We supply drives to a large builder of packaging machines, which reopens our price every year. It needs a compact AC servo motor with an absolute encoder, to drive belts, screws and small oil-filled gearboxes. The motor bolts on to existing machines, where a fitter tightens its four mounting screws from behind with a straight key.

It runs from our present amplifier, which gives 2.6 A continuously and 9.1 A at peak, trips on overload and holds the encoder's battery. Present cables must plug on from above. Motors may lie in stores for months, so shaft and connectors need protection until they are fitted.

| Need | Target or limit |
|---|---|
| Output, 200 V class | 400 W; 1.3 N m at 3,000 rpm; 4.5 N m peak; 6,000 rpm maximum |
| Position | 22 bits a turn, absolute; turns kept with power off |
| Rotor inertia | 0.45 kg cm² at most |
| Mounting | 60 mm square; pilot 50 h7, 3 mm high; four M5 on a 70 mm circle |
| Shaft | plain, 14 h6, ending 30 mm from the mounting face |
| Shaft load | 245 N radial at the end with 98 N axial; 20,000 h bearing life at 3,000 rpm |
| Room, as delivered | 125 mm behind the mounting face; 50 mm from axis to top |
| Mass | 1.5 kg at most |
| Continuous duty | 40 °C air, on a plate of 0.75 K/W; winding 130 °C at most |
| Protection | IP65, plugs fitted |
| Power plug | earth and three phases, 3.6 mm apart, earth first; shroud 15.8 × 7.8 mm; four M2 on 20.5 × 12 mm |
| Encoder plug | 3 × 3 contacts, 2 mm apart; shroud 19.8 × 14 mm; two M2 at ±(6.8, 3.9) mm |
| Volume and price | 60,000 a year; €55 each, then 3% less each year |

**Design reasoning**

**What the shaft and the amplifier ask**

The amplifier's current fixes the torque constant: 1.3 N m / 2.6 A = 0.5 N m/A. The peak asks the same, 4.5 / 9.1.

The side load sizes the bearings. Their centres lie 12.4 and 83.15 mm behind the mounting face, and the load acts 30 mm in front of it. The front bearing carries 245 × 113.15 / 70.75 = 392 N, the rear one 147 N.

**Main choices**

| Choice | Taken | Weighed against it | Why that loses |
|---|---|---|---|
| Winding | hinged chain of teeth, wound open | closed core, needle wound | a 2 mm lane for the needle takes 1 mm from each 3.3 mm coil side; with 30% less copper, 32 W of loss becomes 46 W |
| Shell | aluminium | steel | 40 cm³ of it adds 0.21 kg: 1.54 kg in all |
| Front bearing | 6202 | 6002 | (5,600 / 386)³ million turns is 17,000 h |
| Angle reading | optical, by reflection | magnetic chip on the axis | such chips fall short of 22 bits |
| Encoder cover | moulded | die cast | the casting needs turning and paint, which the €55 price argues against |

**Torque within a 60 mm square**

Twelve teeth face ten poles, so the current runs at 250 Hz at 3,000 rpm. The stack is 43.4 mm long with a 33.2 mm bore. The rotor is 32.3 mm over its glass banding, which leaves a 0.45 mm gap. Rated torque asks 1.3 / 0.01615 = 80 N at the rotor's surface.

Each coil has 92 turns of 0.375 mm wire. Two coils in series and two such pairs in parallel give 1.6 ohms a phase. With the magnets at 100 °C, I estimate 1.34 N m at 2.6 A and 4.5 N m at 9.1 A. The peak has no margin.

Cogging repeats 60 times a turn, every 6°. Two rows of magnets, set 3° apart by dowels, cancel its main part.

The bore also limits inertia. Yoke and shaft give 0.15 kg cm² (½ × 175 g × 13² mm²), magnets 0.15 (72 g × 14.4² mm²) and balance rings 0.04. With the small pieces the estimate is 0.39.

**Getting the heat to the flange**

Copper loss is 3 × 2.6² × 1.6 = 32 W cold and about 42 W hot. The shell has some 690 mm² of section. From the core's middle to the front joint it drops 42 × 0.0276 / (200 × 0.00069) = 8 K. A filled resin shell conducts about a hundredth as well or less.

The core is 0.09 mm larger than the shell's 56 mm bore. At 75 K of warming the shell gains 56 × 11e-6 × 75 = 0.046 mm, so half the grip remains at mean sizes. The core's diameter may vary by ±0.04 mm and the bore's by ±0.0095 mm, so the worst pair keeps none. Filled epoxy takes heat from the coil ends.

**Bearings, shaft and seal**

The rear 6001, of C3 clearance, locates the rotor next to the encoder. The front 6202 slides and is pushed back with 60 N by a wave washer. Were both fixed, aluminium and steel would force them apart by 70.75 × 11.5e-6 × 75 = 0.06 mm.

A thrust of 98 N toward the rear adds to the 60 N. A screwed retainer holds the rear outer ring against that 158 N.

At the front bearing's centre the shaft bends with 245 × 42.4 = 10.4 N m, or 31 MPa on 15 mm. Tripled for notches, that is 93 MPa, against some 250 that C45 bears in rotating bending. C45 is chosen because it hardens under the seal. The lip seal turns its spring side outward, to a gearbox's oil.

**Reading 22 bits without shims**

A glass disc of 256 lines, each divided by 16,384, gives 4,194,304 counts, which is 2²². One chip under the board lights and reads it across 1.75 mm, with 0.5 mm to spare each way. Moulded frame and turned faces are to hold that; their tolerances and the bearing's play have still to be summed. A disc magnet on the axis is to drive a turn counter, which the battery will keep alive.

**Housing, connectors and the key's way**

Four M3 × 75 screws clamp the shell between two brackets. Four shorter ones hold the cover. Recesses run along all four corners for the key. An 8.5 mm M5 head has 0.9 mm beside it, but the flange's blend alone would leave it about 0.1 mm, and the 5.8 mm holes let it sit 0.4 mm off centre. So the flange is spot-faced round each hole, 10 mm wide and 0.2 mm deep, which frees (10 − 8.5) / 2 = 0.75 mm but cuts a sharper corner into the blend. The cut runs out at the flange's corner, where a full circle would leave a rim 0.1 mm thin.

The power receptacle sits in a milled pocket on the shell. Its earth strap is screwed to bare metal and stands 1 mm above the phase blades. A ring-shaped board joins coils, star point and phases. No lead leaves the motor. Six wires run from the encoder receptacle to one keyed plug on the board, with a loop that lets the cover be lifted.

**Pieces at 60,000 a year**

| Pieces | Material | Process and what it asks |
|---|---|---|
| Front and rear brackets | A380 | die cast with draft and pockets; seats turned; front flange spot-faced |
| Stator body | 6063-T6 | extruded with the pad as a strip, bored through, milled |
| Laminations, 124 | M270-35A | stamped; yoke lanced to hinges |
| Slot liners | PET | die cut, folded |
| Tooth insulators, receptacles, cover | PBT-GF30 V0 | moulded; a slide for the cover's turret |
| Encoder frame | PPS-GF40 | moulded |
| Power and earth contacts | brass C260 | stamped, tinned |
| Encoder contacts | phosphor bronze | stamped, gilt |
| Shaft | C45 | turned, hardened, ground |
| Rotor cores | sintered steel | pressed, bore sized, dowel holes drilled |
| Balance rings | sintered stainless | pressed, bore sized |
| Bearing retainer | DC01 | stamped, zinc plated |
| Encoder hub | 6061-T6 | turned |
| Connection ring, encoder board | FR4 | circuit boards |
| Shipping caps | TPE | moulded |

Bearings, seal, O-rings, wave washer, magnets, code disc, reading chip, wire, screws and inserts are bought.

**Assembly and service**

1. Weld the stack, wind the open chain, roll it shut and weld it.
2. Shrink on the shell, fit ring, earth strap and power receptacle, and pour the resin.
3. Press rings and cores on the shaft, then bond and band the magnets, magnetise and balance. Press on the front bearing.
4. Lower the stator over the rotor in the front bracket. Press on the rear end and tighten the tie screws.
5. Fit seal, hub, disc, frame and board. Store the pole offset, plug in the harness and close the cover.
6. Cap the receptacles, wrap the shaft and coat it with rust-inhibiting grease from the film to the seal's lip.

The encoder board can be changed by lifting the cover. The potted winding can't be repaired. The turn magnet covers the hub's screw and must be warmed off first.

**Check against the brief**

| Target | Verdict |
|---|---|
| 1.3 and 4.5 N m | to be tested; no margin at peak in a hot motor, and 3% at 1.3 N m before the seal's drag. If either falls short, the stack must grow |
| 6,000 rpm | to be tested; 0.515 / √3 × 628 = 187 V between phases hot, about 205 V cold, so the amplifier must weaken the field; the buyer must say if it can |
| 22 bits, turns kept | missed: 22 bits are read, but not sent, and no turns are kept. Turn counter, regulator, controller, memory and line driver must be chosen and set on the board, the counter over the turn magnet, then tested with the power off |
| Inertia 0.45 kg cm² | met by estimate, 0.39 |
| Mounting, shaft | met: 60 mm square, pilot 50 h7 × 3 mm, four 5.8 mm holes on 70 mm; plain 14 h6, ending at 30 mm |
| Mounting screws from behind | met: a key reaches them, and the spot faces free 0.75 mm round a head that can sit 0.4 mm off centre |
| Bearings 20,000 h | met: front (7,650 / 392)³ gives 41,000 h; rear, at 0.46 × 147 + 1.46 × 158 = 298 N, (5,100 / 298)³ gives 28,000 h |
| 125 and 50 mm | met: 109.7, and 43.8 over the power cap |
| 1.5 kg | met, 1.33 |
| Winding 130 °C | to be tested; estimate 101 °C |
| IP65 | to be tested; O-rings squeezed 20% and 27% |
| Plugs | met, facing up: pitches 3.6 and 2 mm, shrouds 15.8 × 7.8 and 19.8 × 14 mm, M2 on 20.5 × 12 and at ±(6.8, 3.9) mm |
| Storage | to be tested; caps, rust-inhibiting film and grease. The film ends 6 mm in front of the mounting face and the seal's lip touches 0.7 mm in front of it, so grease covers the 6 − 0.7 = 5.3 mm between |
| €55 | not costed, nor is the 3% yearly cut; pieces and labour must be priced before release. Served by cast brackets, moulded cover and an encoder without shims |

Three weak spots remain. The smallest core in the largest shell loses its grip when hot, and then relies on the resin: the core's ±0.04 mm must be narrowed, or its oversize raised. A forward pull above 60 N shifts the shaft by the rear bearing's play. The 98 N may pull so; the play must be worked out, and the buyer asked whether the machines bear it. The winding has no temperature sensor and relies on the amplifier's overload trip.

**Open points**

The model that follows doesn't show these yet:

- Turn counter and the board's other missing parts: hold up release, because the board is laid out round them.
- Shaft grease: to be added to the bought pieces and the assembly order.

design.py (build123d, millimetres) builds the pieces and their assembly, and ends with product, the parts list, where each made piece names the folder of its shop programs. Its other words: bodies: what moves as one, the first standing still; joins: how the copies of a body hold; joints: a tree, each at 0 in the pose drawn; cables: drawn only; order: each copy with the way it comes from, and how far; show: about six seconds of the product at work; stands: false if it is held, hung or bolted down; mounted: what a wall, door or bench holds; yearly: how many are made in a year; spec: the ratings, loads, sizes and flows of such a product; drives: what moves each axis; tools: tool points with their payload; tolerances: datums, sizes and fits that matter, by piece. Part 1 of 2:

FILE: design.py
"""AC servo motor: 400 W, 60 mm flange, oil seal, plain shaft, 22-bit absolute encoder.

Round pieces are built along z, which runs from the shaft's end toward the encoder; y is the connectors' side.
A size that ends in _Z is a distance behind the mounting face. Receptacles and caps are built with z up from their pad.
"""

import functools
import math

from build123d import *


# Frame
FRAME, FLAT = 60, 39  # across the flats; width of a flat
RECESS_R, EDGE_R = 5, 0.5
DRAFT = 1
FRONT_L, BODY_L, REAR_L, COVER_L = 17.3, 59.7, 7.3, 25.4
BODY_Z = FRONT_L
REAR_Z = BODY_Z + BODY_L
COVER_Z = REAR_Z + REAR_L
SCREW_SIDE, SCREW_OUT = 16.5, 27  # each corner has a tie screw on one side and a cover screw on the other
TIE_L, COVER_SCREW_L = 75, 12
M3_CLEAR, M25_CLEAR = 3.4, 2.9
STOCK = 0.5  # on the faces of a casting that are turned
LEAD_IN = 0.5
SEAL_LEAD, SEAL_LEAD_ANGLE, RING_LEAD = 1, 20, 0.25  # lead-ins that spare the lip seal and the O-rings

# Front bracket. Flange to IEC 60072 practice for 60 mm servo motors: pilot 50 h7, four M5 on a 70 circle
FLANGE_T, FLANGE_R, FLANGE_BLEND = 7, 3, 0.8
PILOT_D, PILOT_H = 50, 3
MOUNT_PCD, MOUNT_HOLE = 70, 5.8
SPOT_D, SPOT_DEPTH = 10, 0.2  # seats for the mounting screws' heads, cut through the flange's blend
SEAL_D, SEAL_OD, SEAL_W, SEAL_Z = 15, 30, 7, -2.7  # DIN 3760 seal 15 x 30 x 7, in a bore 30 H8 that is 7.3 deep
WEB_HOLE, WEB_T = 27, 0.9  # between seal and bearing
WAVE_OD, WAVE_ID, WAVE_T, WAVE_HIGH = 34.6, 29, 0.4, 1.7  # 3.8 free: 60 N of preload
WAVE_Z = SEAL_Z + SEAL_W + WEB_T
FRONT_BEARING = dict(bore=15, od=35, width=11, split=21.4)  # 6202, free to slide as the body grows
FRONT_BEARING_Z, SLIDE_PLAY = WAVE_Z + WAVE_HIGH, 0.01
FRONT_FLOOR_Z = 16.4
SPIGOT_ID, SPIGOT_PLAY, FRONT_SPIGOT_H, REAR_SPIGOT_H = 54, 0.01, 3.2, 2.4
FRONT_POCKET, POCKET_R = dict(count=4, first=45, inner=20, outer=25.3, arc=63, floor=2, draft=2.4), 0.8
TIE_TAP = 9

# Stator body: an aluminium shell that carries the core's heat to the flange
BODY_BORE, SHRINK_FIT = 56, 0.09  # one bore takes the core and both brackets' spigots
STOP_H, STOP_L, STOP_RAMP = 0.4, 1.2, 1.2  # the land that the core stops on
TIE_HOLE = 3.5
CORD, REBATE_L, REBATE_DEPTH = 1, 1.3, 0.8  # O-rings squeezed 20%
PAD_W, PAD_L, PAD_H, PAD_X = 27, 18, 4, -6
PAD_RIM, PAD_RECESS, PAD_BLEND, PAD_EDGE_R = 0.9, 0.2, 0.5, 0.4
PAD_POCKET, PAD_POCKET_R = (PAD_W - 2 * PAD_RIM, PAD_L - PAD_RIM), 1.2  # a cutter leaves its corners round
PAD_Z = REAR_Z - PAD_POCKET[1] / 2
PAD_TOP = FRAME / 2 + PAD_H
PORT_W, PORT_AHEAD, PORT_R = 12, 3, 2.2  # the way of the three phases through the shell

# Stator core: a hinged chain of teeth that is opened, wound, rolled shut and welded
TEETH, SHEETS, SHEET_T = 12, 124, 0.35
STACK = SHEETS * SHEET_T
CORE_Z = 23.2
CORE_END_Z = CORE_Z + STACK
CORE_OD, CORE_BAND, CORE_BORE = BODY_BORE + SHRINK_FIT, 0.04, 33.2
TOOTH_W, TIP_BACK, YOKE_FLAT = 5, 17.5, 24.8  # the last two are measured from the axis, along a tooth
SLOT_OPENING, SLOT_R = 2.4, 0.4
HINGE_AT, HINGE_HOLE, SLIT, SEAM_GROOVE_D = 27.3, 0.6, 0.02, 1
HALF_PITCH = 180 / TEETH
FIRST_TOOTH = 90 + HALF_PITCH

# Winding and its insulation
# 92 turns lie in 8 layers that have room for 98. Two coils in series, two pairs in parallel, star: 1.6 ohms a phase.
# With the magnets at 100 C that gives 1.34 N m at 2.6 A and 4.5 N m at 9.1 A
TURNS, WIRE_D, COIL_BUILD = 92, 0.375, 3.3
LINER_T, LINER_LAP, FOOT_H = 0.2, 1.4, 1.5  # a liner stands out of the core, and laps the foot of each insulator
FLAP_AT, FLAP_GAP, FLAP_PLAY = 22, 0.5, 0.05  # its two flaps are folded over the finished coil
LINER_L = STACK + 2 * LINER_LAP
COIL_IN, COIL_OUT = TIP_BACK + LINER_T, YOKE_FLAT - LINER_T
SADDLE_W, SADDLE_H, SADDLE_R = TOOTH_W + 2 * LINER_T, 2, 0.4  # what a coil is wound over
PEG, PEG_AT, PEG_L = (2.4, 1), 26.3, 2  # oblong and tight, so that an insulator neither swivels nor drops off
FOOT_R, CHEEK_PLAY, CHEEK_IN, CHEEK_IN_H, CHEEK_R, CHEEK_OUT_H = 27.3, 0.4, 16.7, 4, 26.5, 5.6
PIN_D, PIN_L, PIN_AT, PIN_SIDE, PIN_HOLE, LEAD_PROUD = 0.8, 5.5, 25.5, 2.2, 1.2, 0.4  # the winder anchors start and finish on two pins
PIN_SHELF, PIN_ROOM, PIN_FIT, START_GROOVE = 4.2, 2, 0.01, (0.5, 0.9)
RESIN_PLAY, RESIN_STEP_R, RESIN_STEP_Z, RESIN_END_Z = 0.2, 18.5, 18.6, 75.4

# Connection ring
RING_OD, RING_ID, RING_T = 54, 37, 1.2
RING_Z = CORE_END_Z + CHEEK_OUT_H
RING_TAB_W, RING_TAB_TOP = 10.2, 31.8

# Power receptacle: a plate in the pad's pocket
PLUG_SCREWS = (20.5, 12)
INSERT_D, INSERT_L, INSERT_THREAD, INSERT_SUNK, INSERT_MOUTH = 3, 3, 2, 0.4, 2.4
PLATE_T, PLATE_SKIN, PLATE_PLAY = 4.2, 1.1, 0.1
PLATE_HOLLOWS = [(0, 15, 14.4), (-1.5, 25.4, 6.2)]  # a cross: middle, length and width of each arm
POWER_SHROUD, POWER_SHROUD_H, SHROUD_WALL = (15.8, 7.8), 5.6, 0.9
POWER_PITCH, POWER_T, POWER_BLADE, POWER_TAIL, POWER_HOLE = 3.6, 0.6, 1.6, 1, 1.3  # 3 of air between blades
BARRIER_T, BARRIER_H, POWER_KEY = 1, 1.5, (1, 1.8)  # 6 of creepage over a barrier
FUNNEL_LAND, FUNNEL_ANGLE = 0.4, 30  # a funnel finds each blade, and its land keeps the resin in
TAIL_Y, BLADE_H, EARTH_BLADE_H = 30.3, 4.2, 5.2  # earth makes first and breaks last
EARTH_REACH, EARTH_EYE, EARTH_HOLE, EARTH_STRAP, EARTH_SHOULDER, EARTH_SCREW_L = 3.9, 5.6, 3.2, 3, 2.8, 5

# Shaft and rotor
SHAFT_D, SHAFT_L = 14, 30  # 14 h6
LAND_Z, LAND_CONE = -4.5, 1.5  # the cone leads the lip on to its land
LAND_D, LAND_END_Z = SEAL_D - 0.05, 4  # within the 15 h11 of DIN 3760; the bearing passes over the lip's track without touching it
BEARING_FIT, PRESS_FIT = 0.01, 0.03  # interference
ROTOR_FIT = 0.04  # H7/s6: cores and balance rings stay tight on the shaft when hot
COLLAR_D, ROTOR_BORE, BORE_LEAD, CENTRE_D, SHOULDER_D = 19, 16, 0.4, 3.6, 15.5
STUB_D, STUB_PLAY, SHAFT_END_Z, STUB_TAP = 8, 0.02, 90.5, 7.5
POLES, SKEW = 10, 3
YOKE_D, ROW_L, RIB_W, RIB_H = 26, STACK / 2, 0.8, 0.6
DOWEL_D, DOWEL_L, DOWEL_AT, DOWEL_HOLE, DOWEL_DEPTH = 2, 16, 10.5, 2.05, 8.5  # two dowels set the skew
MAGNET_T, MAGNET_EDGE, MAGNET_GAP, MAGNET_END_GAP, BANDING_T = 3, 2.5, 0.1, 0.25, 0.15
BALANCE_OD, BALANCE_T, BALANCE_PCD, BALANCE_HOLE = 31, 3.5, 24, 2.5

# Rear bracket, inside
REAR_BEARING = dict(bore=12, od=28, width=8, split=17.1)  # 6001 C3, pressed in and clamped: it locates the rotor next to the code disc
HOUSING_FIT, ABUTMENT_D = 0.02, 25
DECK_D, DECK_H, WELL_D, WELL_DEPTH, DECK_LEAD = 50, 3.6, 45.1, 1, 0.3  # the deck centres the cover, and its well the encoder
WELL_Z = COVER_Z + DECK_H - WELL_DEPTH
RETAINER_NIP = 0.25  # the outer ring stands proud of the well; the narrowest ring in the deepest seat is still clamped
RETAINER_Z = WELL_Z + RETAINER_NIP
REAR_BEARING_Z = RETAINER_Z - REAR_BEARING["width"]
RETAINER_OD, RETAINER_ID, RETAINER_T, RETAINER_AT, RETAINER_FLANK = 31.5, 24.5, 2, 17, 44
RETAINER_ANGLES, RETAINER_SCREW_L, WELL_TAP = (90, 210, 330), 8, 6.5
COVER_CORD, GROOVE_D, GROOVE_W, GROOVE_FROM = 1.5, 48, 2, 0.6  # squeezed 27%, and 10% where all tolerances go against it
REAR_POCKET = dict(count=6, first=0, inner=18.5, outer=23.3, arc=28, floor=5.5, draft=4)

# Encoder
HUB_Z, HUB_PLAY = RETAINER_Z, 0.3  # the hub's foot clamps the bearing's inner ring; the shaft's ends stay clear of it
HUB_D, HUB_FLANGE_D, HUB_FLANGE_T, HUB_WEB, HUB_BORE, HUB_SCREW_L = 15, 17.5, 1.5, 1.5, 6.4, 8
TURN_MAGNET_D, TURN_MAGNET_T, GLUE_PLAY = 10, 1.5, 0.05  # a solid disc over the hub's screw: the turn counter is to read it on the axis
DISC_D, DISC_BORE, DISC_T, DISC_Z, DISC_PLAY, TRACK_R = 26, 12, 1, 95, 0.2, 10.7
DETECTOR, READ_GAP = (5, 5, 0.9), 1.75  # it reads by reflection, within 0.5 of that gap and 0.4 of its place: nothing is shimmed
BOARD_Z = DISC_Z + DISC_T + READ_GAP + DETECTOR[2]
BOARD_D, BOARD_T, BOARD_HOLE = 45, 1.6, 2.7
STAND_PLAY, STAND_WALL, STAND_RING_H, STAND_H, COLUMN_D, COLUMN_AT = 0.1, 1.5, 6, BOARD_Z - WELL_Z, 5.6, 19.2
STAND_SCREW_L, STAND_ANGLES = 18, (30, 150, 270)
POST_D, POST_AT, LOCATOR_D, LOCATOR_L = 3.6, 20, 2, 1.5  # two pegs locate the board, and a third clocks the frame in the well
SOCKET, SOCKET_AT, SOCKET_PITCH, WAYS = (9.25, 4.2, 3.4), (8, -1), 1.25, 6  # Molex PicoBlade, side entry
PLUG, PLUG_IN = (7.9, 4, 2.5), 2.8

# Encoder cover
COVER_D, COVER_WALL, COVER_PLAY, COVER_EDGE_R = 53.2, 1.8, 0.2, 0.5
COVER_LEAD = (0.5, 0.9)  # it leads the O-ring in
COVER_FLANGE_T, EAR_T, EAR_FROM = 2.3, 4.7, 13
NOTCH_X, NOTCH_Y, NOTCH_L = 12.8, 23.5, 4.2  # room for a tie screw's head
TURRET_LEFT, TURRET_RIGHT, TURRET_FRONT, TURRET_REAR, TURRET_R = -3.5, 19.5, 1.3, 23, 2.5

# Encoder receptacle
PLATFORM_LEFT, PLATFORM_RIGHT, PLATFORM_FRONT, PLATFORM_REAR, PLATFORM_T = -3.9, 24.4, 1, 23.3, 2.5
SIGNAL_X, SIGNAL_Z, SIGNAL_TURN = 10.6, 97, 8
SIGNAL_SEAT, SIGNAL_SEAT_H = (24.6, 18.8), 0.5
SIGNAL_SHROUD, SIGNAL_SHROUD_H, SIGNAL_BOSSES, SIGNAL_BOSS_D = (19.8, 14), 4.4, (6.8, 3.9), 5.6
SIGNAL_KEY, SIGNAL_KEY_AT = (1.2, 2.4), (-3.5, 5.4)  # it refuses a plug that is turned round, above the contacts' tips
TONGUE_W, TONGUE_H = 1.2, 1.2
SIGNAL_PITCH, SIGNAL_T, SIGNAL_W, SIGNAL_UP, SIGNAL_DOWN = 2, 0.4, 0.6, 3.4, 5.5

# Shipping caps and shaft wrap
CAP_WALL, CAP_GRIP = 1, 0.2
POWER_CAP_PEAK, SIGNAL_CAP_PEAK = 4.4, 4.6
WRAP_T, WRAP_Z, WRAP_L, WRAP_TIP_D = 0.1, -6, 37, 12.5
BAND_CORD, BAND_Z, BAND_TILT = 1.3, -15, 7


def tan(degrees):
    return math.tan(math.radians(degrees))


def turned(x, y, degrees):
    """The point (x, y) turned about the origin."""
    c, s = math.cos(math.radians(degrees)), math.sin(math.radians(degrees))
    return (x * c - y * s, x * s + y * c)


def cos(degrees):
    return math.cos(math.radians(degrees))


def tooth_edge(along, off):
    """Half the width of a tooth's share of the ring, that far from the axis and that far off the middle of each slot."""
    return along * tan(HALF_PITCH) - off / cos(HALF_PITCH)


QUARTERS = (0, 90, 180, 270)
TIE_SCREWS = [turned(SCREW_SIDE, SCREW_OUT, a) for a in QUARTERS]
COVER_SCREWS = [turned(-SCREW_SIDE, SCREW_OUT, a) for a in QUARTERS]
MOUNT_HOLES = [turned(MOUNT_PCD / 2, 0, 45 + a) for a in QUARTERS]
RETAINER_SCREWS = [turned(RETAINER_AT, 0, a) for a in RETAINER_ANGLES]
STAND_SCREWS = [turned(COLUMN_AT, 0, a) for a in STAND_ANGLES]
POSTS = [(POST_AT, 0), (-POST_AT, 0)]
TOOTH_ANGLES = [FIRST_TOOTH + 2 * HALF_PITCH * k for k in range(TEETH)]
SLOT_ANGLES = [a - HALF_PITCH for a in TOOTH_ANGLES]
TOOTH_PINS = [(PIN_AT, side * PIN_SIDE) for side in (-1, 1)]
COIL_ENDS = [turned(x, y, a) for a in TOOTH_ANGLES for x, y in TOOTH_PINS]
PIN_Z = RING_Z + RING_T + LEAD_PROUD - PIN_L
ROW_TURNS = (-SKEW / 2, SKEW / 2)
DOWELS = [turned(side * DOWEL_AT, 0, SKEW / 2) for side in (-1, 1)]  # on a rotor core; the second core is turned end for end
BLADES = [(k - 1.5) * POWER_PITCH for k in range(4)]  # from the pad's middle: earth, U, V, W
PHASE_TAILS = [(PAD_X + x, TAIL_Y) for x in BLADES[1:]]
EARTH_AT = (BLADES[0] - EARTH_REACH, 0, -PLATE_T)
PAD_INSERTS = [(i * PLUG_SCREWS[0] / 2, j * PLUG_SCREWS[1] / 2, -INSERT_SUNK) for i in (-1, 1) for j in (-1, 1)]
SIGNAL_INSERTS = [(side * SIGNAL_BOSSES[0], side * SIGNAL_BOSSES[1]) for side in (-1, 1)]
SIGNAL_PINS = [(i * SIGNAL_PITCH, j * SIGNAL_PITCH) for j in (-1, 0, 1) for i in (-1, 0, 1)]

# Outlines, as (x, y, radius of the corner)
RECESS_AT = FLAT / 2 + (FRAME - FLAT) / 2 * tan(DRAFT)
FRAME_QUARTER = [(FRAME / 2, -FLAT / 2, EDGE_R), (FRAME / 2, FLAT / 2, EDGE_R), (RECESS_AT, RECESS_AT, RECESS_R)]
FRAME_CORNERS = [(*turned(x, y, a), radius) for a in QUARTERS for x, y, radius in FRAME_QUARTER]
PAD_LEFT, PAD_RIGHT = PAD_X - PAD_W / 2, PAD_X + PAD_W / 2
BODY_CORNERS = [  # the pad is extruded as a strip, flush with a recess's wall
    *FRAME_CORNERS[:4], (PAD_RIGHT, FRAME / 2, PAD_BLEND), (PAD_RIGHT, PAD_TOP, PAD_EDGE_R),
    (PAD_LEFT + PAD_H * tan(DRAFT), PAD_TOP, PAD_EDGE_R), *FRAME_CORNERS[5:],
]
RETAINER_LOBE = [(RETAINER_FLANK, 0, RETAINER_OD / 2 - RETAINER_AT * cos(RETAINER_FLANK)), (60 - RETAINER_FLANK, 60, RETAINER_OD / 2)]
RETAINER_CORNERS = [(*turned(RETAINER_OD / 2 / cos(flank), 0, a + turn), radius) for a in RETAINER_ANGLES for flank, turn, radius in RETAINER_LOBE]

# A slot, along +x: from its opening round the back of the tooth's tip, up the tooth and along the yoke
HALF_SLOT = [
    turned(TIP_BACK, -tooth_edge(TIP_BACK, SLOT_OPENING / 2), HALF_PITCH),
    turned(TIP_BACK, -TOOTH_W / 2, HALF_PITCH),
    turned(YOKE_FLAT, -TOOTH_W / 2, HALF_PITCH),
]
SLOT_MOUTH, SLOT_END = CORE_BORE / 2 - 1, YOKE_FLAT / cos(HALF_PITCH)
SLOT_CORNERS = [
    (SLOT_MOUTH, -SLOT_OPENING / 2, SLOT_R), *[(x, -y, r) for (x, y), r in zip(HALF_SLOT, (0, SLOT_R, SLOT_R))], (SLOT_END, 0, 0),
    *[(x, y, r) for (x, y), r in zip(HALF_SLOT[::-1], (SLOT_R, SLOT_R, 0))], (SLOT_MOUTH, SLOT_OPENING / 2, SLOT_R),
]


def liner_wall(inset):
    """Round one side of the coil on a tooth along +x, from flap to flap, that far inside the slot's wall."""
    off, tip, yoke, side = FLAP_PLAY + inset, TIP_BACK + inset, YOKE_FLAT - inset, TOOTH_W / 2 + inset
    first, last = (turned(FLAP_AT + way * FLAP_GAP / 2, -off, HALF_PITCH) for way in (-1, 1))
    return [first, (tip, tooth_edge(tip, off)), (tip, side), (yoke, side), (yoke, tooth_edge(yoke, off)), last]


# Turned contours, as (radius, z)

def spigot(d, foot, top, lead=LEAD_IN):
    """A spigot's contour from its chamfered top down to its foot."""
    return [(d / 2 - lead, top), (d / 2, top - math.copysign(lead, top - foot)), (d / 2, foot)]


def seat(d, floor, mouth, lead=LEAD_IN):
    """A bore's contour from its chamfered mouth down to its floor."""
    return [(d / 2 + lead, mouth), (d / 2, mouth - math.copysign(lead, mouth - floor)), (d / 2, floor)]


FRONT_FACE = [(SEAL_OD / 2, -PILOT_H), *spigot(PILOT_D, 0, -PILOT_H)]
SEAL_BORE = [
    (SEAL_OD / 2 + SEAL_LEAD * tan(SEAL_LEAD_ANGLE), -PILOT_H), (SEAL_OD / 2, SEAL_LEAD - PILOT_H), (SEAL_OD / 2, SEAL_Z + SEAL_W),
    (WEB_HOLE / 2, SEAL_Z + SEAL_W), (WEB_HOLE / 2, WAVE_Z),
]
FRONT_TOP = BODY_Z + FRONT_SPIGOT_H
FRONT_BEARING_BORE = [
    (SPIGOT_ID / 2, FRONT_TOP), (SPIGOT_ID / 2, FRONT_FLOOR_Z), *seat(FRONT_BEARING["od"] + SLIDE_PLAY, WAVE_Z, FRONT_FLOOR_Z), (WEB_HOLE / 2, WAVE_Z),
]
FRONT_SPIGOT = spigot(BODY_BORE - SPIGOT_PLAY, BODY_Z, FRONT_TOP)
REAR_SPIGOT = spigot(BODY_BORE - SPIGOT_PLAY, 0, -REAR_SPIGOT_H)
DECK_TOP, WELL_FLOOR, ABUTMENT = REAR_L + DECK_H, WELL_Z - REAR_Z, REAR_BEARING_Z - REAR_Z
REAR_HOLLOW = [(SPIGOT_ID / 2, -REAR_SPIGOT_H), (SPIGOT_ID / 2, 0), (ABUTMENT_D / 2, 0)]
REAR_BORE = [*seat(WELL_D, WELL_FLOOR, DECK_TOP, DECK_LEAD), *seat(REAR_BEARING["od"] - HOUSING_FIT, ABUTMENT, WELL_FLOOR), (ABUTMENT_D / 2, ABUTMENT)]
REAR_DECK = spigot(DECK_D, REAR_L, DECK_TOP, DECK_LEAD)

BORE_R, STOP = BODY_BORE / 2, CORE_Z - BODY_Z
FRONT_REBATE = [*seat(BODY_BORE + 2 * REBATE_DEPTH, REBATE_L, 0, RING_LEAD), (BORE_R, REBATE_L)]
REAR_REBATE = [(r, BODY_L - z) for r, z in FRONT_REBATE]
CORE_STOP = [(BORE_R, STOP), (BORE_R - STOP_H, STOP), (BORE_R - STOP_H, STOP - STOP_L), (BORE_R, STOP - STOP_L - STOP_RAMP)]

FRONT_SEAT_R, SEAT_R = (FRONT_BEARING["bore"] + BEARING_FIT) / 2, (ROTOR_BORE + ROTOR_FIT) / 2
JOURNAL_R, STUB_R = (REAR_BEARING["bore"] + BEARING_FIT) / 2, (STUB_D - STUB_PLAY) / 2
COLLAR_Z, COLLAR_END, SEAT_END = FRONT_BEARING_Z + FRONT_BEARING["width"], CORE_Z - BALANCE_T, CORE_END_Z + BALANCE_T
SHAFT_FRONT = [
    *spigot(SHAFT_D, LAND_Z, -SHAFT_L), (LAND_D / 2, LAND_Z + LAND_CONE), (LAND_D / 2, LAND_END_Z), (FRONT_SEAT_R, LAND_END_Z + LAND_CONE),
    (FRONT_SEAT_R, COLLAR_Z), (COLLAR_D / 2, COLLAR_Z),
]
SHAFT_REAR = [
    *spigot(2 * STUB_R, HUB_Z - HUB_PLAY, SHAFT_END_Z), *spigot(2 * JOURNAL_R, REAR_BEARING_Z, HUB_Z - HUB_PLAY),
    *spigot(SHOULDER_D, SEAT_END + LAND_CONE, REAR_BEARING_Z), (SEAT_R, SEAT_END), (SEAT_R, COLLAR_END), (COLLAR_D / 2, COLLAR_END),
]

HUB_L, HUB_SEAT = DISC_Z + TURN_MAGNET_T - HUB_Z, SHAFT_END_Z + HUB_PLAY - HUB_Z
HUB_SHELF, HUB_EDGE = DISC_Z - HUB_Z, 0.2
HUB_FRONT = [*spigot(HUB_D, HUB_SHELF - HUB_FLANGE_T, 0, HUB_EDGE), (HUB_FLANGE_D / 2, HUB_SHELF - HUB_FLANGE_T)]
HUB_REAR = [*spigot(DISC_BORE - DISC_PLAY, HUB_SHELF, HUB_L, HUB_EDGE), (HUB_FLANGE_D / 2, HUB_SHELF)]
HUB_SOCKET = [*seat(STUB_D, HUB_SEAT, 0, HUB_EDGE), (M3_CLEAR / 2, HUB_SEAT)]
HUB_RECESS = [*seat(TURN_MAGNET_D + GLUE_PLAY, HUB_L - TURN_MAGNET_T, HUB_L, HUB_EDGE), (HUB_BORE / 2, HUB_L - TURN_MAGNET_T)]

COVER_BORE_R = (DECK_D + COVER_PLAY) / 2
COVER_FLOOR = COVER_L - COVER_WALL
COVER_ROOM = [
    (0, 0), (COVER_BORE_R + COVER_LEAD[0], 0), (COVER_BORE_R, COVER_LEAD[1]), (COVER_BORE_R, DECK_H),
    (COVER_BORE_R - (COVER_FLOOR - DECK_H) * tan(DRAFT), COVER_FLOOR - 0.6), (COVER_BORE_R - 1, COVER_FLOOR), (0, COVER_FLOOR),
]
UP = (Align.CENTER, Align.CENTER, Align.MIN)
DOWN = (Align.CENTER, Align.CENTER, Align.MAX)


# Sketches that several pieces share

def half_section(points):
    """A closed contour of (radius, z), to be revolved about z."""
    with BuildSketch(Plane.XZ) as section:
        Polygon(*points, align=None)
    return section.sketch


def rounded_outline(corners, z=0):
    """A polygon of (x, y, radius)."""
    with BuildSketch(Plane.XY.offset(z)) as outline:
        Polygon(*[(x, y) for x, y, _ in corners], align=None)
        for x, y, radius in corners:
            if radius:
                fillet(outline.vertices().sort_by_distance((x, y))[0], radius)
    return outline.sketch


@functools.cache
def frame_outline(z=0):
    """The square with its four recessed corners."""
    return rounded_outline(FRAME_CORNERS, z)


def pockets(mouth, count, first, inner, outer, arc, floor, draft):
    """Curved pockets round a bearing's boss, open at z = mouth; the screws stand in the webs between them."""
    with BuildPart() as cores:
        with BuildSketch(Plane.XY.offset(mouth)):
            for k in range(count):
                with BuildLine(mode=Mode.PRIVATE):
                    middle = CenterArc((0, 0), (inner + outer) / 2, first + 360 / count * k - arc / 2, arc)
                SlotArc(middle, outer - inner)
        extrude(amount=floor - mouth, taper=draft)
        fillet(cores.edges().group_by(Axis.Z)[-1 if floor > mouth else 0], POCKET_R)
    return cores.part


def cheek_outline(inner, outer, z=0, rim=None):
    """An insulator's cheek or foot, as wide as its tooth's share of the ring, and inside a rim of that radius."""
    near, far = tooth_edge(inner, CHEEK_PLAY), tooth_edge(outer, CHEEK_PLAY)
    with BuildSketch(Plane.XY.offset(z)) as cheek:
        Polygon((inner, -near), (outer, -far), (outer, far), (inner, near), align=None)
        if rim:
            Circle(rim, mode=Mode.INTERSECT)
    return cheek.sketch


def ring_outline(z=0):
    with BuildSketch(Plane.XY.offset(z)) as outline:
        Circle(RING_OD / 2)
        with Locations((PHASE_TAILS[1][0], RING_ID / 2)):
            RectangleRounded(RING_TAB_W, RING_TAB_TOP - RING_ID / 2, 1, align=(Align.CENTER, Align.MIN))
        fillet([v for v in outline.vertices() if abs(math.hypot(v.X, v.Y) - RING_OD / 2) < 0.01 and v.Y > 1], 0.8)
        Circle(RING_ID / 2, mode=Mode.SUBTRACT)
    return outline.sketch


def plate_corners(inset=0):
    """The pad's pocket from above; it is open toward the rear bracket, at -y."""
    x, y = PAD_POCKET[0] / 2 - inset, PAD_POCKET[1] / 2
    return [(x, -y, 0), (x, y - inset, PAD_POCKET_R - inset), (-x, y - inset, PAD_POCKET_R - inset), (-x, -y, 0)]


def turret_plan(plane, inset=0, notched=True):
    """The encoder connector's turret from above; y is the distance behind the cover's joint, taken negative."""
    lean = (TURRET_REAR - NOTCH_L) * tan(DRAFT)
    left, right, front, rear = TURRET_LEFT + inset, TURRET_RIGHT - inset, -TURRET_FRONT - inset, inset - TURRET_REAR
    notch = [(right, -NOTCH_L - inset), (NOTCH_X - inset, -NOTCH_L - inset), (NOTCH_X - inset, front)]
    with BuildSketch(plane) as plan:
        Polygon((left, front), (left + lean, rear), (right - lean, rear), *(notch if notched else [(right, front)]), align=None)
        fillet(plan.vertices().group_by(Axis.Y)[0], max(TURRET_R - inset, 0.8))
    return plan.sketch


# Housing

@functools.cache
def front_casting():
    """The front bracket as it leaves the die, which parts at the flange's face."""
    joint, shrunk = BODY_Z + STOCK, (BODY_Z + STOCK) * tan(DRAFT)
    with BuildPart() as recess:
        with BuildSketch(Plane.XY.offset(joint)):
            with Locations((FLAT / 2 - shrunk / 3, FLAT / 2 - shrunk / 3)):
                RectangleRounded(FLAT, FLAT, RECESS_R, align=(Align.MIN, Align.MIN))
        extrude(amount=FLANGE_T - joint, taper=DRAFT)
        fillet(recess.edges().group_by(Axis.Z)[0], FLANGE_BLEND)
    pilot, top, floor = PILOT_D / 2 + STOCK, FRONT_TOP + STOCK, FRONT_FLOOR_Z + STOCK
    with BuildPart() as casting:
        with BuildSketch(Plane.XY.offset(-STOCK)):
            RectangleRounded(FRAME, FRAME, FLANGE_R)
        extrude(amount=joint + STOCK, taper=DRAFT)
        with PolarLocations(0, 4):
            add(recess.part, mode=Mode.SUBTRACT)
        revolve(half_section([(0, -STOCK), (0, -PILOT_H - STOCK), (pilot - 0.15, -PILOT_H - STOCK), (pilot, -STOCK)]))
        revolve(half_section([(0, joint), (BORE_R + STOCK, joint), (BORE_R + STOCK - 0.15, top), (0, top)]))
        seal, bearing, web = SEAL_OD / 2 - 0.3, FRONT_BEARING["od"] / 2 - 0.3, WEB_HOLE / 2 - 0.3
        revolve(half_section([
            (0, -PILOT_H - STOCK), (seal, -PILOT_H - STOCK), (seal - 0.45, SEAL_Z + SEAL_W - STOCK), (web, SEAL_Z + SEAL_W - STOCK),
            (web - 0.2, WAVE_Z + STOCK), (bearing - 0.55, WAVE_Z + STOCK), (bearing, floor), (SPIGOT_ID / 2 - 0.6, floor),
            (SPIGOT_ID / 2 - 0.3, top), (0, top)]), mode=Mode.SUBTRACT)
        add(pockets(floor, **FRONT_POCKET), mode=Mode.SUBTRACT)
        with BuildSketch(Plane.XY.offset(FLANGE_T)):
            with Locations(*MOUNT_HOLES):
                Circle(MOUNT_HOLE / 2 - 0.2)
        extrude(amount=-FLANGE_T - STOCK, taper=FRONT_POCKET["draft"], mode=Mode.SUBTRACT)  # drilled to size later
    return casting.part


def make_front_bracket():
    with BuildPart() as bracket:
        add(front_casting())
        ahead, behind = -PILOT_H - 2 * STOCK, FRONT_TOP + 2 * STOCK
        revolve(half_section([*FRONT_FACE, (FRAME, 0), (FRAME, ahead), (SEAL_OD / 2, ahead)]), mode=Mode.SUBTRACT)
        revolve(half_section([(0, ahead), (SEAL_BORE[0][0], ahead), *SEAL_BORE, *FRONT_BEARING_BORE[-2::-1], *FRONT_SPIGOT, (FRAME, BODY_Z), (FRAME, behind), (0, behind)]), mode=Mode.SUBTRACT)
        with Locations(*MOUNT_HOLES):
            Cylinder(MOUNT_HOLE / 2, FLANGE_T, align=UP, mode=Mode.SUBTRACT)
        with BuildSketch(Plane.XY.offset(FLANGE_T - SPOT_DEPTH)):
            with PolarLocations((MOUNT_PCD + SPOT_D) / 2, 4, 45):
                SlotOverall(2 * SPOT_D, SPOT_D)
        extrude(amount=SPOT_DEPTH + FLANGE_BLEND, mode=Mode.SUBTRACT)  # each spot face runs out at the flange's corner
        with Locations(*[(x, y, BODY_Z) for x, y in TIE_SCREWS]):
            Cylinder(3 / 2, TIE_TAP, align=DOWN, mode=Mode.SUBTRACT)
            Cylinder(2.5 / 2, TIE_TAP + 1.5, align=DOWN, mode=Mode.SUBTRACT)
    return bracket.part


@functools.cache
def rear_casting():
    """The rear bracket as it leaves the die, which parts at the face toward the stator."""
    nose, top, floor = -REAR_SPIGOT_H - STOCK, DECK_TOP + STOCK, WELL_FLOOR + STOCK
    deck, well, bore, hole = DECK_D / 2 + STOCK, WELL_D / 2 - 0.4, REAR_BEARING["od"] / 2 - 0.3, ABUTMENT_D / 2 - 0.3
    with BuildPart() as casting:
        extrude(frame_outline(-STOCK), amount=REAR_L + 2 * STOCK, taper=DRAFT)
        revolve(half_section([(SPIGOT_ID / 2 - STOCK, -STOCK), (SPIGOT_ID / 2 - 0.3, nose), (BORE_R + STOCK - 0.15, nose), (BORE_R + STOCK, -STOCK)]))
        revolve(half_section([(0, REAR_L + STOCK), (deck, REAR_L + STOCK), (deck - 0.15, top), (0, top)]))
        revolve(half_section([
            (0, top), (well, top), (well - 0.15, floor), (bore, floor), (bore - 0.5, ABUTMENT + STOCK), (hole, ABUTMENT + STOCK),
            (hole - 0.3, -STOCK), (0, -STOCK)]), mode=Mode.SUBTRACT)
        add(pockets(-STOCK, **REAR_POCKET), mode=Mode.SUBTRACT)
    return casting.part


def make_rear_bracket():
    with BuildPart() as bracket:
        add(rear_casting())
        ahead, behind, groove = -REAR_SPIGOT_H - 2 * STOCK, DECK_TOP + 2 * STOCK, REAR_L + GROOVE_FROM
        revolve(half_section([
            (0, ahead), (FRAME, ahead), (FRAME, 0), *REAR_SPIGOT[::-1], *REAR_HOLLOW, *REAR_BORE[::-1], *REAR_DECK,
            (FRAME, REAR_L), (FRAME, behind), (0, behind)]), mode=Mode.SUBTRACT)
        revolve(half_section([(GROOVE_D / 2, groove), (FRAME, groove), (FRAME, groove + GROOVE_W), (GROOVE_D / 2, groove + GROOVE_W)]), mode=Mode.SUBTRACT)
        with Locations(*TIE_SCREWS):
            Cylinder(M3_CLEAR / 2, REAR_L, align=UP, mode=Mode.SUBTRACT)
        with Locations(*COVER_SCREWS):
            Cylinder(3 / 2, REAR_L, align=UP, mode=Mode.SUBTRACT)
        with Locations(*[(x, y, WELL_FLOOR) for x, y in STAND_SCREWS + RETAINER_SCREWS]):
            Cylinder(2.5 / 2, WELL_TAP, align=DOWN, mode=Mode.SUBTRACT)
            Cylinder(2.05 / 2, WELL_TAP + 1.5, align=DOWN, mode=Mode.SUBTRACT)
        with Locations((*POSTS[0], WELL_FLOOR)):
            Cylinder((LOCATOR_D + STAND_PLAY) / 2, LOCATOR_L + 0.5, align=DOWN, mode=Mode.SUBTRACT)
    return bracket.part


PAD_PLANE = Plane((PAD_X, PAD_TOP - PAD_RECESS, PAD_Z - BODY_Z), x_dir=(1, 0, 0), z_dir=(0, 1, 0))  # on the stator body
PORT_CORNERS = [
    (BLADES[2] + side * PORT_W / 2, y, radius)
    for side, y, radius in ((1, -PAD_POCKET[1] / 2, 0), (1, PORT_AHEAD, PORT_R), (-1, PORT_AHEAD, PORT_R), (-1, -PAD_POCKET[1] / 2, 0))
]
PORT_DEPTH, EARTH_TAP = 4, 8  # under the pocket's floor; both break into the bore


def body_room():
    """The stator body's bore, with the core's stop and the O-rings' rebates."""
    with BuildPart() as room:
        revolve(half_section([(0, BODY_L), *REAR_REBATE, *CORE_STOP, *FRONT_REBATE[::-1], (0, 0)]))
    return room.part


def port():
    with BuildPart() as cut:
        extrude(PAD_PLANE * rounded_outline(PORT_CORNERS, -PLATE_T), amount=-PORT_DEPTH)
    return cut.part


def make_stator_body():
    front, top = BODY_L - PAD_L, FRAME / 2
    with BuildPart() as body:
        extrude(frame_outline(), amount=front)
        extrude(rounded_outline(BODY_CORNERS, front), amount=PAD_L)
        with BuildSketch(Plane.YZ.offset(PAD_LEFT + EDGE_R)):
            with Locations((top, front)):
                Rectangle(PAD_BLEND, PAD_BLEND, align=(Align.MIN, Align.MAX))
            with Locations((top + PAD_BLEND, front - PAD_BLEND)):
                Circle(PAD_BLEND, mode=Mode.SUBTRACT)
        extrude(amount=PAD_W - EDGE_R)  # the blend at the pad's front
        with Locations(*TIE_SCREWS):
            Hole(TIE_HOLE / 2)
        add(body_room(), mode=Mode.SUBTRACT)
        extrude(PAD_PLANE * rounded_outline(plate_corners(), -PLATE_T), amount=PLATE_T + PAD_RECESS, mode=Mode.SUBTRACT)
        add(port(), mode=Mode.SUBTRACT)
        with Locations(PAD_PLANE.location * Pos(EARTH_AT)):
            Cylinder(3 / 2, EARTH_TAP, align=DOWN, mode=Mode.SUBTRACT)
    return body.part


def make_bearing_retainer():
    with BuildPart() as retainer:
        extrude(rounded_outline(RETAINER_CORNERS), amount=RETAINER_T)
        Hole(RETAINER_ID / 2)
        with Locations(*RETAINER_SCREWS):
            Hole(M25_CLEAR / 2)
    return retainer.part


# Stator

def make_lamination():
    """As it is stamped, and as it lies when rolled shut again. The yoke is lanced behind each slot, up to a hinge's thin bridge."""
    with BuildPart() as sheet:
        with BuildSketch():
            Circle(CORE_OD / 2)
            Circle(CORE_BORE / 2, mode=Mode.SUBTRACT)
            with PolarLocations(0, TEETH, SLOT_ANGLES[0]):
                add(rounded_outline(SLOT_CORNERS), mode=Mode.SUBTRACT)
                Rectangle(HINGE_AT, SLIT, align=(Align.MIN, Align.CENTER), mode=Mode.SUBTRACT)
            with PolarLocations(HINGE_AT, TEETH, SLOT_ANGLES[0]):
                Circle(HINGE_HOLE / 2, mode=Mode.SUBTRACT)
            with Locations(Rot(0, 0, SLOT_ANGLES[0]) * Pos(HINGE_AT, 0)):
                Rectangle(SEAM_GROOVE_D, HINGE_HOLE, align=(Align.MIN, Align.CENTER), mode=Mode.SUBTRACT)  # no bridge: the chain's ends are welded here
            with PolarLocations(PEG_AT, TEETH, FIRST_TOOTH):
                SlotOverall(*PEG, rotation=90, mode=Mode.SUBTRACT)
            with PolarLocations(CORE_OD / 2, TEETH, FIRST_TOOTH):
                Circle(SEAM_GROOVE_D / 2, mode=Mode.SUBTRACT)
        extrude(amount=SHEET_T)
    return sheet.part


def make_slot_liner():
    outside, inside = (
        [(x, y, (SLOT_R - inset) * folded) for (x, y), folded in zip(liner_wall(inset), (0, 1, 1, 1, 1, 0))] for inset in (0, LINER_T))
    with BuildPart() as liner:
        extrude(rounded_outline(outside + inside[::-1]), amount=LINER_L)
    return liner.part


def make_tooth_insulator():
    with BuildPart() as insulator:
        with BuildSketch():
            add([cheek_outline(CHEEK_IN, TIP_BACK), cheek_outline(YOKE_FLAT, BORE_R, rim=FOOT_R)])
            with Locations((TIP_BACK, 0)):
                Rectangle(YOKE_FLAT - TIP_BACK, TOOTH_W, align=(Align.MIN, Align.CENTER))
        extrude(amount=FOOT_H)
        with BuildSketch(Plane.YZ.offset(COIL_IN - 0.2)) as saddle:
            with Locations((0, FOOT_H)):
                Rectangle(SADDLE_W, SADDLE_H - FOOT_H, align=(Align.CENTER, Align.MIN))
            fillet(saddle.vertices().group_by(Axis.Y)[-1], SADDLE_R)
        extrude(amount=COIL_OUT - COIL_IN + 0.4)
        extrude(cheek_outline(CHEEK_IN, COIL_IN, FOOT_H), amount=CHEEK_IN_H - FOOT_H, taper=DRAFT)
        extrude(cheek_outline(COIL_OUT, BORE_R, FOOT_H, CHEEK_R), amount=CHEEK_OUT_H - FOOT_H, taper=DRAFT)
        with Locations(*[(x, y, PIN_SHELF) for x, y in TOOTH_PINS]):
            Box(2 * PIN_ROOM, PIN_ROOM, CHEEK_OUT_H, align=UP, mode=Mode.SUBTRACT)  # room for the wire's wraps, under the ring
            Cylinder((PIN_D - PIN_FIT) / 2, CORE_END_Z + PIN_SHELF - PIN_Z, align=DOWN, mode=Mode.SUBTRACT)
        with BuildSketch(Plane.XY.offset(CHEEK_OUT_H)):
            with Locations((COIL_OUT, 0)):
                Rectangle(2 * START_GROOVE[0], START_GROOVE[1])
        extrude(amount=SADDLE_H - CHEEK_OUT_H, taper=DRAFT, mode=Mode.SUBTRACT)  # the start of the wire goes down here, clear of the layers
        with BuildSketch():
            with Locations((PEG_AT, 0)):
                SlotOverall(*[size + PRESS_FIT for size in PEG], rotation=90)
        extrude(amount=-PEG_L)
        chamfer(insulator.edges().group_by(Axis.Z)[0], 0.2)
    return insulator.part


@functools.cache
def coil_block():
    """A coil's outside: it fills its half of two slots, and is thickest at the yoke."""
    knee = (SADDLE_W / 2 + COIL_BUILD + (FLAP_PLAY + LINER_T) / cos(HALF_PITCH)) / tan(HALF_PITCH)
    with BuildPart() as block:
        with BuildSketch(Plane.YZ.offset(knee)) as widest:
            with Locations((0, STACK / 2)):
                RectangleRounded(SADDLE_W + 2 * COIL_BUILD, STACK + 2 * (SADDLE_H + COIL_BUILD), SADDLE_R + COIL_BUILD)
        extrude(amount=COIL_IN - knee, taper=HALF_PITCH)
        extrude(widest.sketch, amount=COIL_OUT - knee)
    return block.part


def make_coil():
    with BuildPart() as coil:
        add(coil_block())
        with BuildSketch(Plane.YZ.offset(COIL_IN)):
            with Locations((0, STACK / 2)):
                RectangleRounded(SADDLE_W, STACK + 2 * SADDLE_H, SADDLE_R)
        extrude(amount=COIL_OUT - COIL_IN, mode=Mode.SUBTRACT)
        tip, yoke = coil.faces().filter_by(Axis.X).sort_by(Axis.X)
        chamfer([*tip.edges(), *yoke.inner_wires()[0].edges()], 0.15)
        with BuildSketch(Plane.XY.offset(STACK + PIN_SHELF)):
            with Locations(*TOOTH_PINS):
                Circle(PIN_D / 2 + WIRE_D)
                Rectangle(PIN_AT - COIL_OUT + WIRE_D, WIRE_D, align=(Align.MAX, Align.CENTER))
                Circle(PIN_D / 2, mode=Mode.SUBTRACT)
        extrude(amount=2 * WIRE_D)  # start and finish, each wrapped twice round its pin
    return coil.part


def make_pin(d, length):
    with BuildPart() as pin:
        Cylinder(d / 2, length, align=UP)
        chamfer(pin.edges().filter_by(GeomType.CIRCLE), 0.2)
    return pin.part


def make_connection_ring():
    with BuildPart() as ring:
        extrude(ring_outline(), amount=RING_T)
        for places, hole in ((COIL_ENDS, PIN_HOLE), (PHASE_TAILS, POWER_HOLE)):
            with Locations(*places):
                Hole(hole / 2)
    return ring.part


def wound_tooth():
    """The room that a tooth's coil, insulators and pins take in the resin, from the core's front."""
    with BuildPart() as tooth:
        add(coil_block())
        for z, way in ((0, -1), (STACK, 1)):
            extrude(cheek_outline(CHEEK_IN - RESIN_PLAY, COIL_IN, z), amount=way * CHEEK_IN_H)
            extrude(cheek_outline(COIL_OUT, BORE_R, z, CHEEK_R), amount=way * CHEEK_OUT_H)
            extrude(cheek_outline(COIL_OUT, BORE_R, z, FOOT_R), amount=way * FOOT_H)
        with Locations(*[(x, y, PIN_Z - CORE_Z) for x, y in TOOTH_PINS]):
            Cylinder(PIN_D / 2, PIN_L, align=UP)
    return tooth.part


def make_encapsulation():
    """Resin, cast in the body round a mandrel. It embeds both ends of the winding, the ring and the contacts, and forms
    the rear O-ring's rebate across the port."""
    rim, front, rear, end = SPIGOT_ID / 2 - RESIN_PLAY, FRONT_SPIGOT_H + RESIN_PLAY, BODY_L - REAR_SPIGOT_H - RESIN_PLAY, RESIN_END_Z - BODY_Z
    step = RESIN_STEP_Z - BODY_Z  # it clears the front bearing
    with BuildPart() as resin:
        add(port())
        add(body_room(), mode=Mode.SUBTRACT)
        with Locations(PAD_PLANE):
            add(plate_hollow())
        revolve(half_section([(CHEEK_IN, STOP), *CORE_STOP[1:], (BORE_R, front), (rim, front), (rim, 0), (RESIN_STEP_R, 0), (RESIN_STEP_R, step), (CHEEK_IN, step)]))
        revolve(half_section([(CHEEK_IN, STOP + STACK), (BORE_R, STOP + STACK), (BORE_R, rear), (rim, rear), (rim, end), (CHEEK_IN, end)]))
        with BuildSketch(Plane.XY.offset(STOP)):
            with PolarLocations(CHEEK_IN, TEETH, SLOT_ANGLES[0]):
                Rectangle(COIL_IN - CHEEK_IN, SLOT_OPENING, align=(Align.MIN, Align.CENTER))
        extrude(amount=STACK)  # in the slots' openings
        with BuildSketch(Plane.XY.offset(STOP - FOOT_H)):
            RegularPolygon(YOKE_FLAT, TEETH, major_radius=False, rotation=SLOT_ANGLES[0])
            RegularPolygon(TIP_BACK, TEETH, major_radius=False, rotation=SLOT_ANGLES[0], mode=Mode.SUBTRACT)
        extrude(amount=STACK + 2 * FOOT_H, mode=Mode.SUBTRACT)  # the liners
        with Locations((0, 0, STOP)):
            with PolarLocations(0, TEETH, FIRST_TOOTH):
                add(wound_tooth(), mode=Mode.SUBTRACT)
        extrude(ring_outline(RING_Z - BODY_Z), amount=RING_T, mode=Mode.SUBTRACT)
        with Locations(PAD_PLANE):
            with Locations(*POWER_CONTACTS):
                add(make_power_contact(), mode=Mode.SUBTRACT)
            with Locations(EARTH_AT):
                add(make_earth_contact(), mode=Mode.SUBTRACT)
                Cylinder(EARTH_EYE / 2, PLATE_T, align=UP, mode=Mode.SUBTRACT)  # the screw's head
    return resin.part


# Power connector

TAIL_L = RING_Z + RING_T + LEAD_PROUD - PAD_Z
TAIL_DROP = PAD_TOP - PAD_RECESS - TAIL_Y
POWER_CONTACT = [
    (-POWER_BLADE / 2, -TAIL_DROP - POWER_TAIL / 2), (TAIL_L, -TAIL_DROP - POWER_TAIL / 2), (TAIL_L, POWER_TAIL / 2 - TAIL_DROP),
    (POWER_BLADE / 2, POWER_TAIL / 2 - TAIL_DROP), (POWER_BLADE / 2, BLADE_H), (-POWER_BLADE / 2, BLADE_H),
]
CONTACT_R = 0.3
POWER_CONTACTS = [Plane((x + POWER_T / 2, 0, 0), x_dir=(0, -1, 0), z_dir=(-1, 0, 0)).location for x in BLADES[1:]]


@functools.cache
def make_power_contact():
    with BuildPart() as contact:
        with BuildSketch() as flat:
            Polygon(*POWER_CONTACT, align=None)
            fillet(flat.vertices(), CONTACT_R)
        extrude(amount=POWER_T)
    return contact.part


EARTH_BEND_AT = EARTH_REACH - 1.5 * POWER_T  # the bend's inner radius is one thickness
EARTH_HALF = [  # the upright, as (y, z, radius)
    (EARTH_STRAP / 2, 2 * POWER_T, 0), (EARTH_STRAP / 2, EARTH_SHOULDER, CONTACT_R), (POWER_BLADE / 2, EARTH_SHOULDER, CONTACT_R),
    (POWER_BLADE / 2, PLATE_T + EARTH_BLADE_H, CONTACT_R),
]


@functools.cache
def make_earth_contact():
    """One strap from the plug's earth socket to an eye that is screwed to the body's bare metal."""
    with BuildPart() as contact:
        with BuildSketch():
            Circle(EARTH_EYE / 2)
            Rectangle(EARTH_BEND_AT, EARTH_STRAP, align=(Align.MIN, Align.CENTER))
            Circle(EARTH_HOLE / 2, mode=Mode.SUBTRACT)
        extrude(amount=POWER_T)
        revolve(contact.faces().sort_by(Axis.X)[-1], Axis((EARTH_BEND_AT, 0, 2 * POWER_T), (0, -1, 0)), 90)
        upright = rounded_outline([*EARTH_HALF, *[(-y, z, radius) for y, z, radius in EARTH_HALF[::-1]]], EARTH_REACH - POWER_T / 2)
        extrude(Plane.YZ * upright, amount=POWER_T)
    return contact.part


def shroud_outline(size, z, inset=0, turn=0):
    with BuildSketch(Plane.XY.offset(z)) as outline:
        RectangleRounded(size[0] - 2 * inset, size[1] - 2 * inset, max(1.4 - inset, 0.5), rotation=turn)
    return outline.sketch


def plate_hollow():
    """Under the receptacle's skin, between its four bosses: room for the ring's tab, and at the open side for the earth screw."""
    with BuildPart() as hollow:
        for x, long, wide in PLATE_HOLLOWS:
            with BuildSketch(Plane.XY.offset(-PLATE_T)):
                with Locations((x, 0)):
                    RectangleRounded(long, wide, POCKET_R)
            extrude(amount=PLATE_T - PLATE_SKIN, taper=DRAFT)
        extrude(rounded_outline(plate_corners()), amount=-PLATE_T, dir=(0, 0, 1), mode=Mode.INTERSECT)
    return hollow.part

@functools.cache
def power_receptacle_blank():
    inside = POWER_SHROUD[1] - SHROUD_WALL
    with BuildPart() as receptacle:
        extrude(rounded_outline(plate_corners(PLATE_PLAY), -PLATE_T), amount=PLATE_T, taper=DRAFT / 2 + 0.1)
        add(plate_hollow(), mode=Mode.SUBTRACT)
        extrude(shroud_outline(POWER_SHROUD, 0), amount=POWER_SHROUD_H, taper=DRAFT / 2 + 0.1)
        extrude(shroud_outline(POWER_SHROUD, POWER_SHROUD_H, SHROUD_WALL), amount=-POWER_SHROUD_H, taper=DRAFT, mode=Mode.SUBTRACT)
        with BuildSketch():
            with GridLocations(POWER_PITCH, 0, len(BLADES) - 1, 1):
                Rectangle(BARRIER_T, inside)
        extrude(amount=BARRIER_H, taper=DRAFT)
        with BuildSketch():
            with Locations((-POWER_PITCH, inside / 2)):
                Rectangle(*POWER_KEY, align=(Align.CENTER, Align.MAX))
        extrude(amount=POWER_SHROUD_H, taper=DRAFT)  # key, beside the earth contact
        with BuildSketch(Plane.XY.offset(-FUNNEL_LAND)) as slots:
            with Locations(*[(x, 0) for x in BLADES]):
                Rectangle(POWER_T, POWER_BLADE)
        extrude(amount=FUNNEL_LAND, mode=Mode.SUBTRACT)
        extrude(slots.sketch, amount=FUNNEL_LAND - PLATE_SKIN, taper=-FUNNEL_ANGLE, mode=Mode.SUBTRACT)
        with Locations(*PAD_INSERTS):
            Cylinder(INSERT_MOUTH / 2, INSERT_SUNK, align=UP, mode=Mode.SUBTRACT)
    return receptacle.part


def make_power_receptacle():
    with BuildPart() as receptacle:
        add(power_receptacle_blank())
        with Locations(*PAD_INSERTS):
            Cylinder(INSERT_D / 2, INSERT_L, align=DOWN, mode=Mode.SUBTRACT)
    return receptacle.part


def make_insert():
    with BuildPart() as insert:
        Cylinder(INSERT_D / 2, INSERT_L, align=DOWN)
        Hole(INSERT_THREAD / 2)
    return insert.part


# Rotor

def make_shaft():
    with BuildPart() as shaft:
        centre = CENTRE_D / 2 / tan(30)  # a 60 degree centre hole in each end, for turning and grinding
        revolve(half_section([(0, centre - SHAFT_L), (CENTRE_D / 2, -SHAFT_L), *SHAFT_FRONT, *SHAFT_REAR[::-1], (CENTRE_D / 2, SHAFT_END_Z), (0, SHAFT_END_Z - centre)]))
        with Locations((0, 0, SHAFT_END_Z)):
            Cylinder(3 / 2, STUB_TAP, align=DOWN, mode=Mode.SUBTRACT)
            Cylinder(2.5 / 2, STUB_TAP + 1.5, align=DOWN, mode=Mode.SUBTRACT)
    return shaft.part


def rotor_core_outline(z=0):
    with BuildSketch(Plane.XY.offset(z)) as outline:
        Circle(YOKE_D / 2)
        with PolarLocations(YOKE_D / 2, POLES, 180 / POLES):
            RectangleRounded(2 * RIB_H, RIB_W, 0.2)
    return outline.sketch


def make_rotor_core():
    with BuildPart() as core:
        extrude(rotor_core_outline(), amount=ROW_L)
        with Locations(Rot(180, 0, 0), (0, 0, ROW_L)):
            CounterSinkHole(ROTOR_BORE / 2, ROTOR_BORE / 2 + BORE_LEAD, counter_sink_angle=90)
        with Locations(*[(x, y, ROW_L) for x, y in DOWELS]):
            Cylinder(DOWEL_HOLE / 2, DOWEL_DEPTH, align=DOWN, mode=Mode.SUBTRACT)
    return core.part


def make_magnet():
    def corner(radius, side):
        x, y = turned(math.sqrt(radius**2 - (RIB_W / 2 + MAGNET_GAP) ** 2), -RIB_W / 2 - MAGNET_GAP, 180 / POLES)
        return (x, side * y)

    yoke, edge = YOKE_D / 2, YOKE_D / 2 + MAGNET_EDGE
    with BuildPart() as magnet:
        with BuildSketch():
            with BuildLine():
                ThreePointArc(corner(edge, -1), (yoke + MAGNET_T, 0), corner(edge, 1))
                Line(corner(edge, 1), corner(yoke, 1))
                ThreePointArc(corner(yoke, 1), (yoke, 0), corner(yoke, -1))
                Line(corner(yoke, -1), corner(edge, -1))
            make_face()
        extrude(amount=ROW_L - 2 * MAGNET_END_GAP)
    return magnet.part


def make_banding():
    with BuildPart() as banding:
        Cylinder(YOKE_D / 2 + MAGNET_T + BANDING_T, STACK, align=UP)
        Hole(YOKE_D / 2 + MAGNET_T)
    return banding.part


def make_balance_ring():
    with BuildPart() as ring:
        Cylinder(BALANCE_OD / 2, BALANCE_T, align=UP)
        with Locations(Rot(180, 0, 0)):
            CounterSinkHole(ROTOR_BORE / 2, ROTOR_BORE / 2 + BORE_LEAD, counter_sink_angle=90)
        with PolarLocations(BALANCE_PCD / 2, POLES):
            Hole(BALANCE_HOLE / 2)  # for balancing putty
    return ring.part


# Bearings, seals and screws

def ball_track(od, width, split, play=0):
    """The ring that a bearing's balls sweep."""
    ball = (od - split) / 5
    with BuildPart() as track:
        with Locations((0, 0, width / 2)):
            Torus(split / 2 + 0.65 * ball, ball + play)
    return track.part


def make_inner_ring(bore, od, width, split):
    with BuildPart() as ring:
        Cylinder(split / 2, width, align=UP)
        Hole(bore / 2)
        chamfer(ring.edges().filter_by(GeomType.CIRCLE).sort_by(SortBy.RADIUS)[:2], 0.3)
        add(ball_track(od, width, split, 0.02), mode=Mode.SUBTRACT)
    return ring.part


def make_outer_ring(od, width, split, **_):
    """With its balls and shields."""
    shield, rim, edge = split / 2 + 0.1, od / 2 - (od - split) / 5, 0.3
    side = [(shield, edge), (rim, edge), (rim, 0), (od / 2 - edge, 0), (od / 2, edge)]
    with BuildPart() as ring:
        revolve(half_section([*side, *[(r, width - z) for r, z in side[::-1]]]))
        add(ball_track(od, width, split))
    return ring.part


def make_oil_seal():
    """Its closed side lies on z = 0; the lip and its spring face the gearbox that the motor may drive."""
    r, h, w = LAND_D / 2, (SEAL_OD - LAND_D) / 2, SEAL_W
    case = [(0.93, 0), (1, 0.1), (1, 0.9), (0.93, 1), (0.76, 1), (0.72, 0.95), (0.72, 0.28)]
    lip = [(0.3, 0.28), (0.25, 0.42), (0.3, 0.56), (0.3, 0.76), (0.36, 0.8), (0.36, 0.88), (0.3, 0.95), (0.23, 0.95), (0, 0.72), (0.205, 0.28), (0.22, 0)]
    with BuildPart() as seal:
        with BuildSketch(Plane.XZ):
            Polygon(*[(r + a * h, b * w) for a, b in case], *[(r + a * w, b * w) for a, b in lip], align=None)
            with Locations((r + 0.34 * w, 0.66 * w)):
                Circle(0.07 * w)  # garter spring
        revolve(axis=Axis.Z)
    return seal.part


def make_wave_washer():
    def crest_line(radius):
        wave = (WAVE_HIGH - WAVE_T) / 2
        return Edge.make_spline([(*turned(radius, 0, a), wave + wave * math.cos(math.radians(3 * a))) for a in range(0, 360, 10)], periodic=True)

    with BuildPart() as washer:
        extrude(Face.make_surface_from_curves(crest_line(WAVE_ID / 2), crest_line(WAVE_OD / 2)), amount=WAVE_T, dir=(0, 0, 1))
    return washer.part


def make_o_ring(bore, cord):
    with BuildPart() as ring:
        Torus((bore + cord) / 2, cord / 2)
    return ring.part


PAN_HEADS = {2.5: (5, 2.1), 3: (5.6, 2.4)}  # ISO 7045: across, high
WASHERS = {2.5: (4.6, 0.6), 3: (5, 0.8)}  # captive spring washers: across, thick
PITCHES = {2.5: 0.45, 3: 0.5}


def make_screw(d, length, washer=False):
    """A pan head screw with a cross recess; the face that bears lies on z = 0."""
    (head, high), under = PAN_HEADS[d], WASHERS[d][1] * washer
    with BuildPart() as screw:
        with Locations((0, 0, under)):
            Cylinder(head / 2, high, align=UP)
            Cylinder(d / 2, length, align=DOWN)
        fillet(screw.edges().group_by(Axis.Z)[-1], 0.55 * high)
        chamfer(screw.edges().group_by(Axis.Z)[0], 0.12 * d)
        if washer:
            Cylinder(WASHERS[d][0] / 2, under, align=UP)
        with BuildSketch(Plane.XY.offset(under + high)):
            Rectangle(d, 0.25 * d)
            Rectangle(0.25 * d, d)
        extrude(amount=-0.55 * high, mode=Mode.SUBTRACT)
    return screw.part


# Encoder

def make_encoder_hub():
    head_seat = HUB_SEAT + HUB_WEB
    with BuildPart() as hub:
        revolve(half_section([*HUB_SOCKET[::-1], *HUB_FRONT, *HUB_REAR[::-1], *HUB_RECESS, (HUB_BORE / 2, head_seat), (M3_CLEAR / 2, head_seat)]))
    return hub.part


def make_turn_magnet():
    with BuildPart() as magnet:
        Cylinder(TURN_MAGNET_D / 2, TURN_MAGNET_T, align=UP)
    return magnet.part


def make_code_disc():
    with BuildPart() as disc:
        Cylinder(DISC_D / 2, DISC_T, align=UP)
        Hole(DISC_BORE / 2)
    return disc.part


def make_photodetector():
    with BuildPart() as chip:
        Box(*DETECTOR, align=UP)
    return chip.part
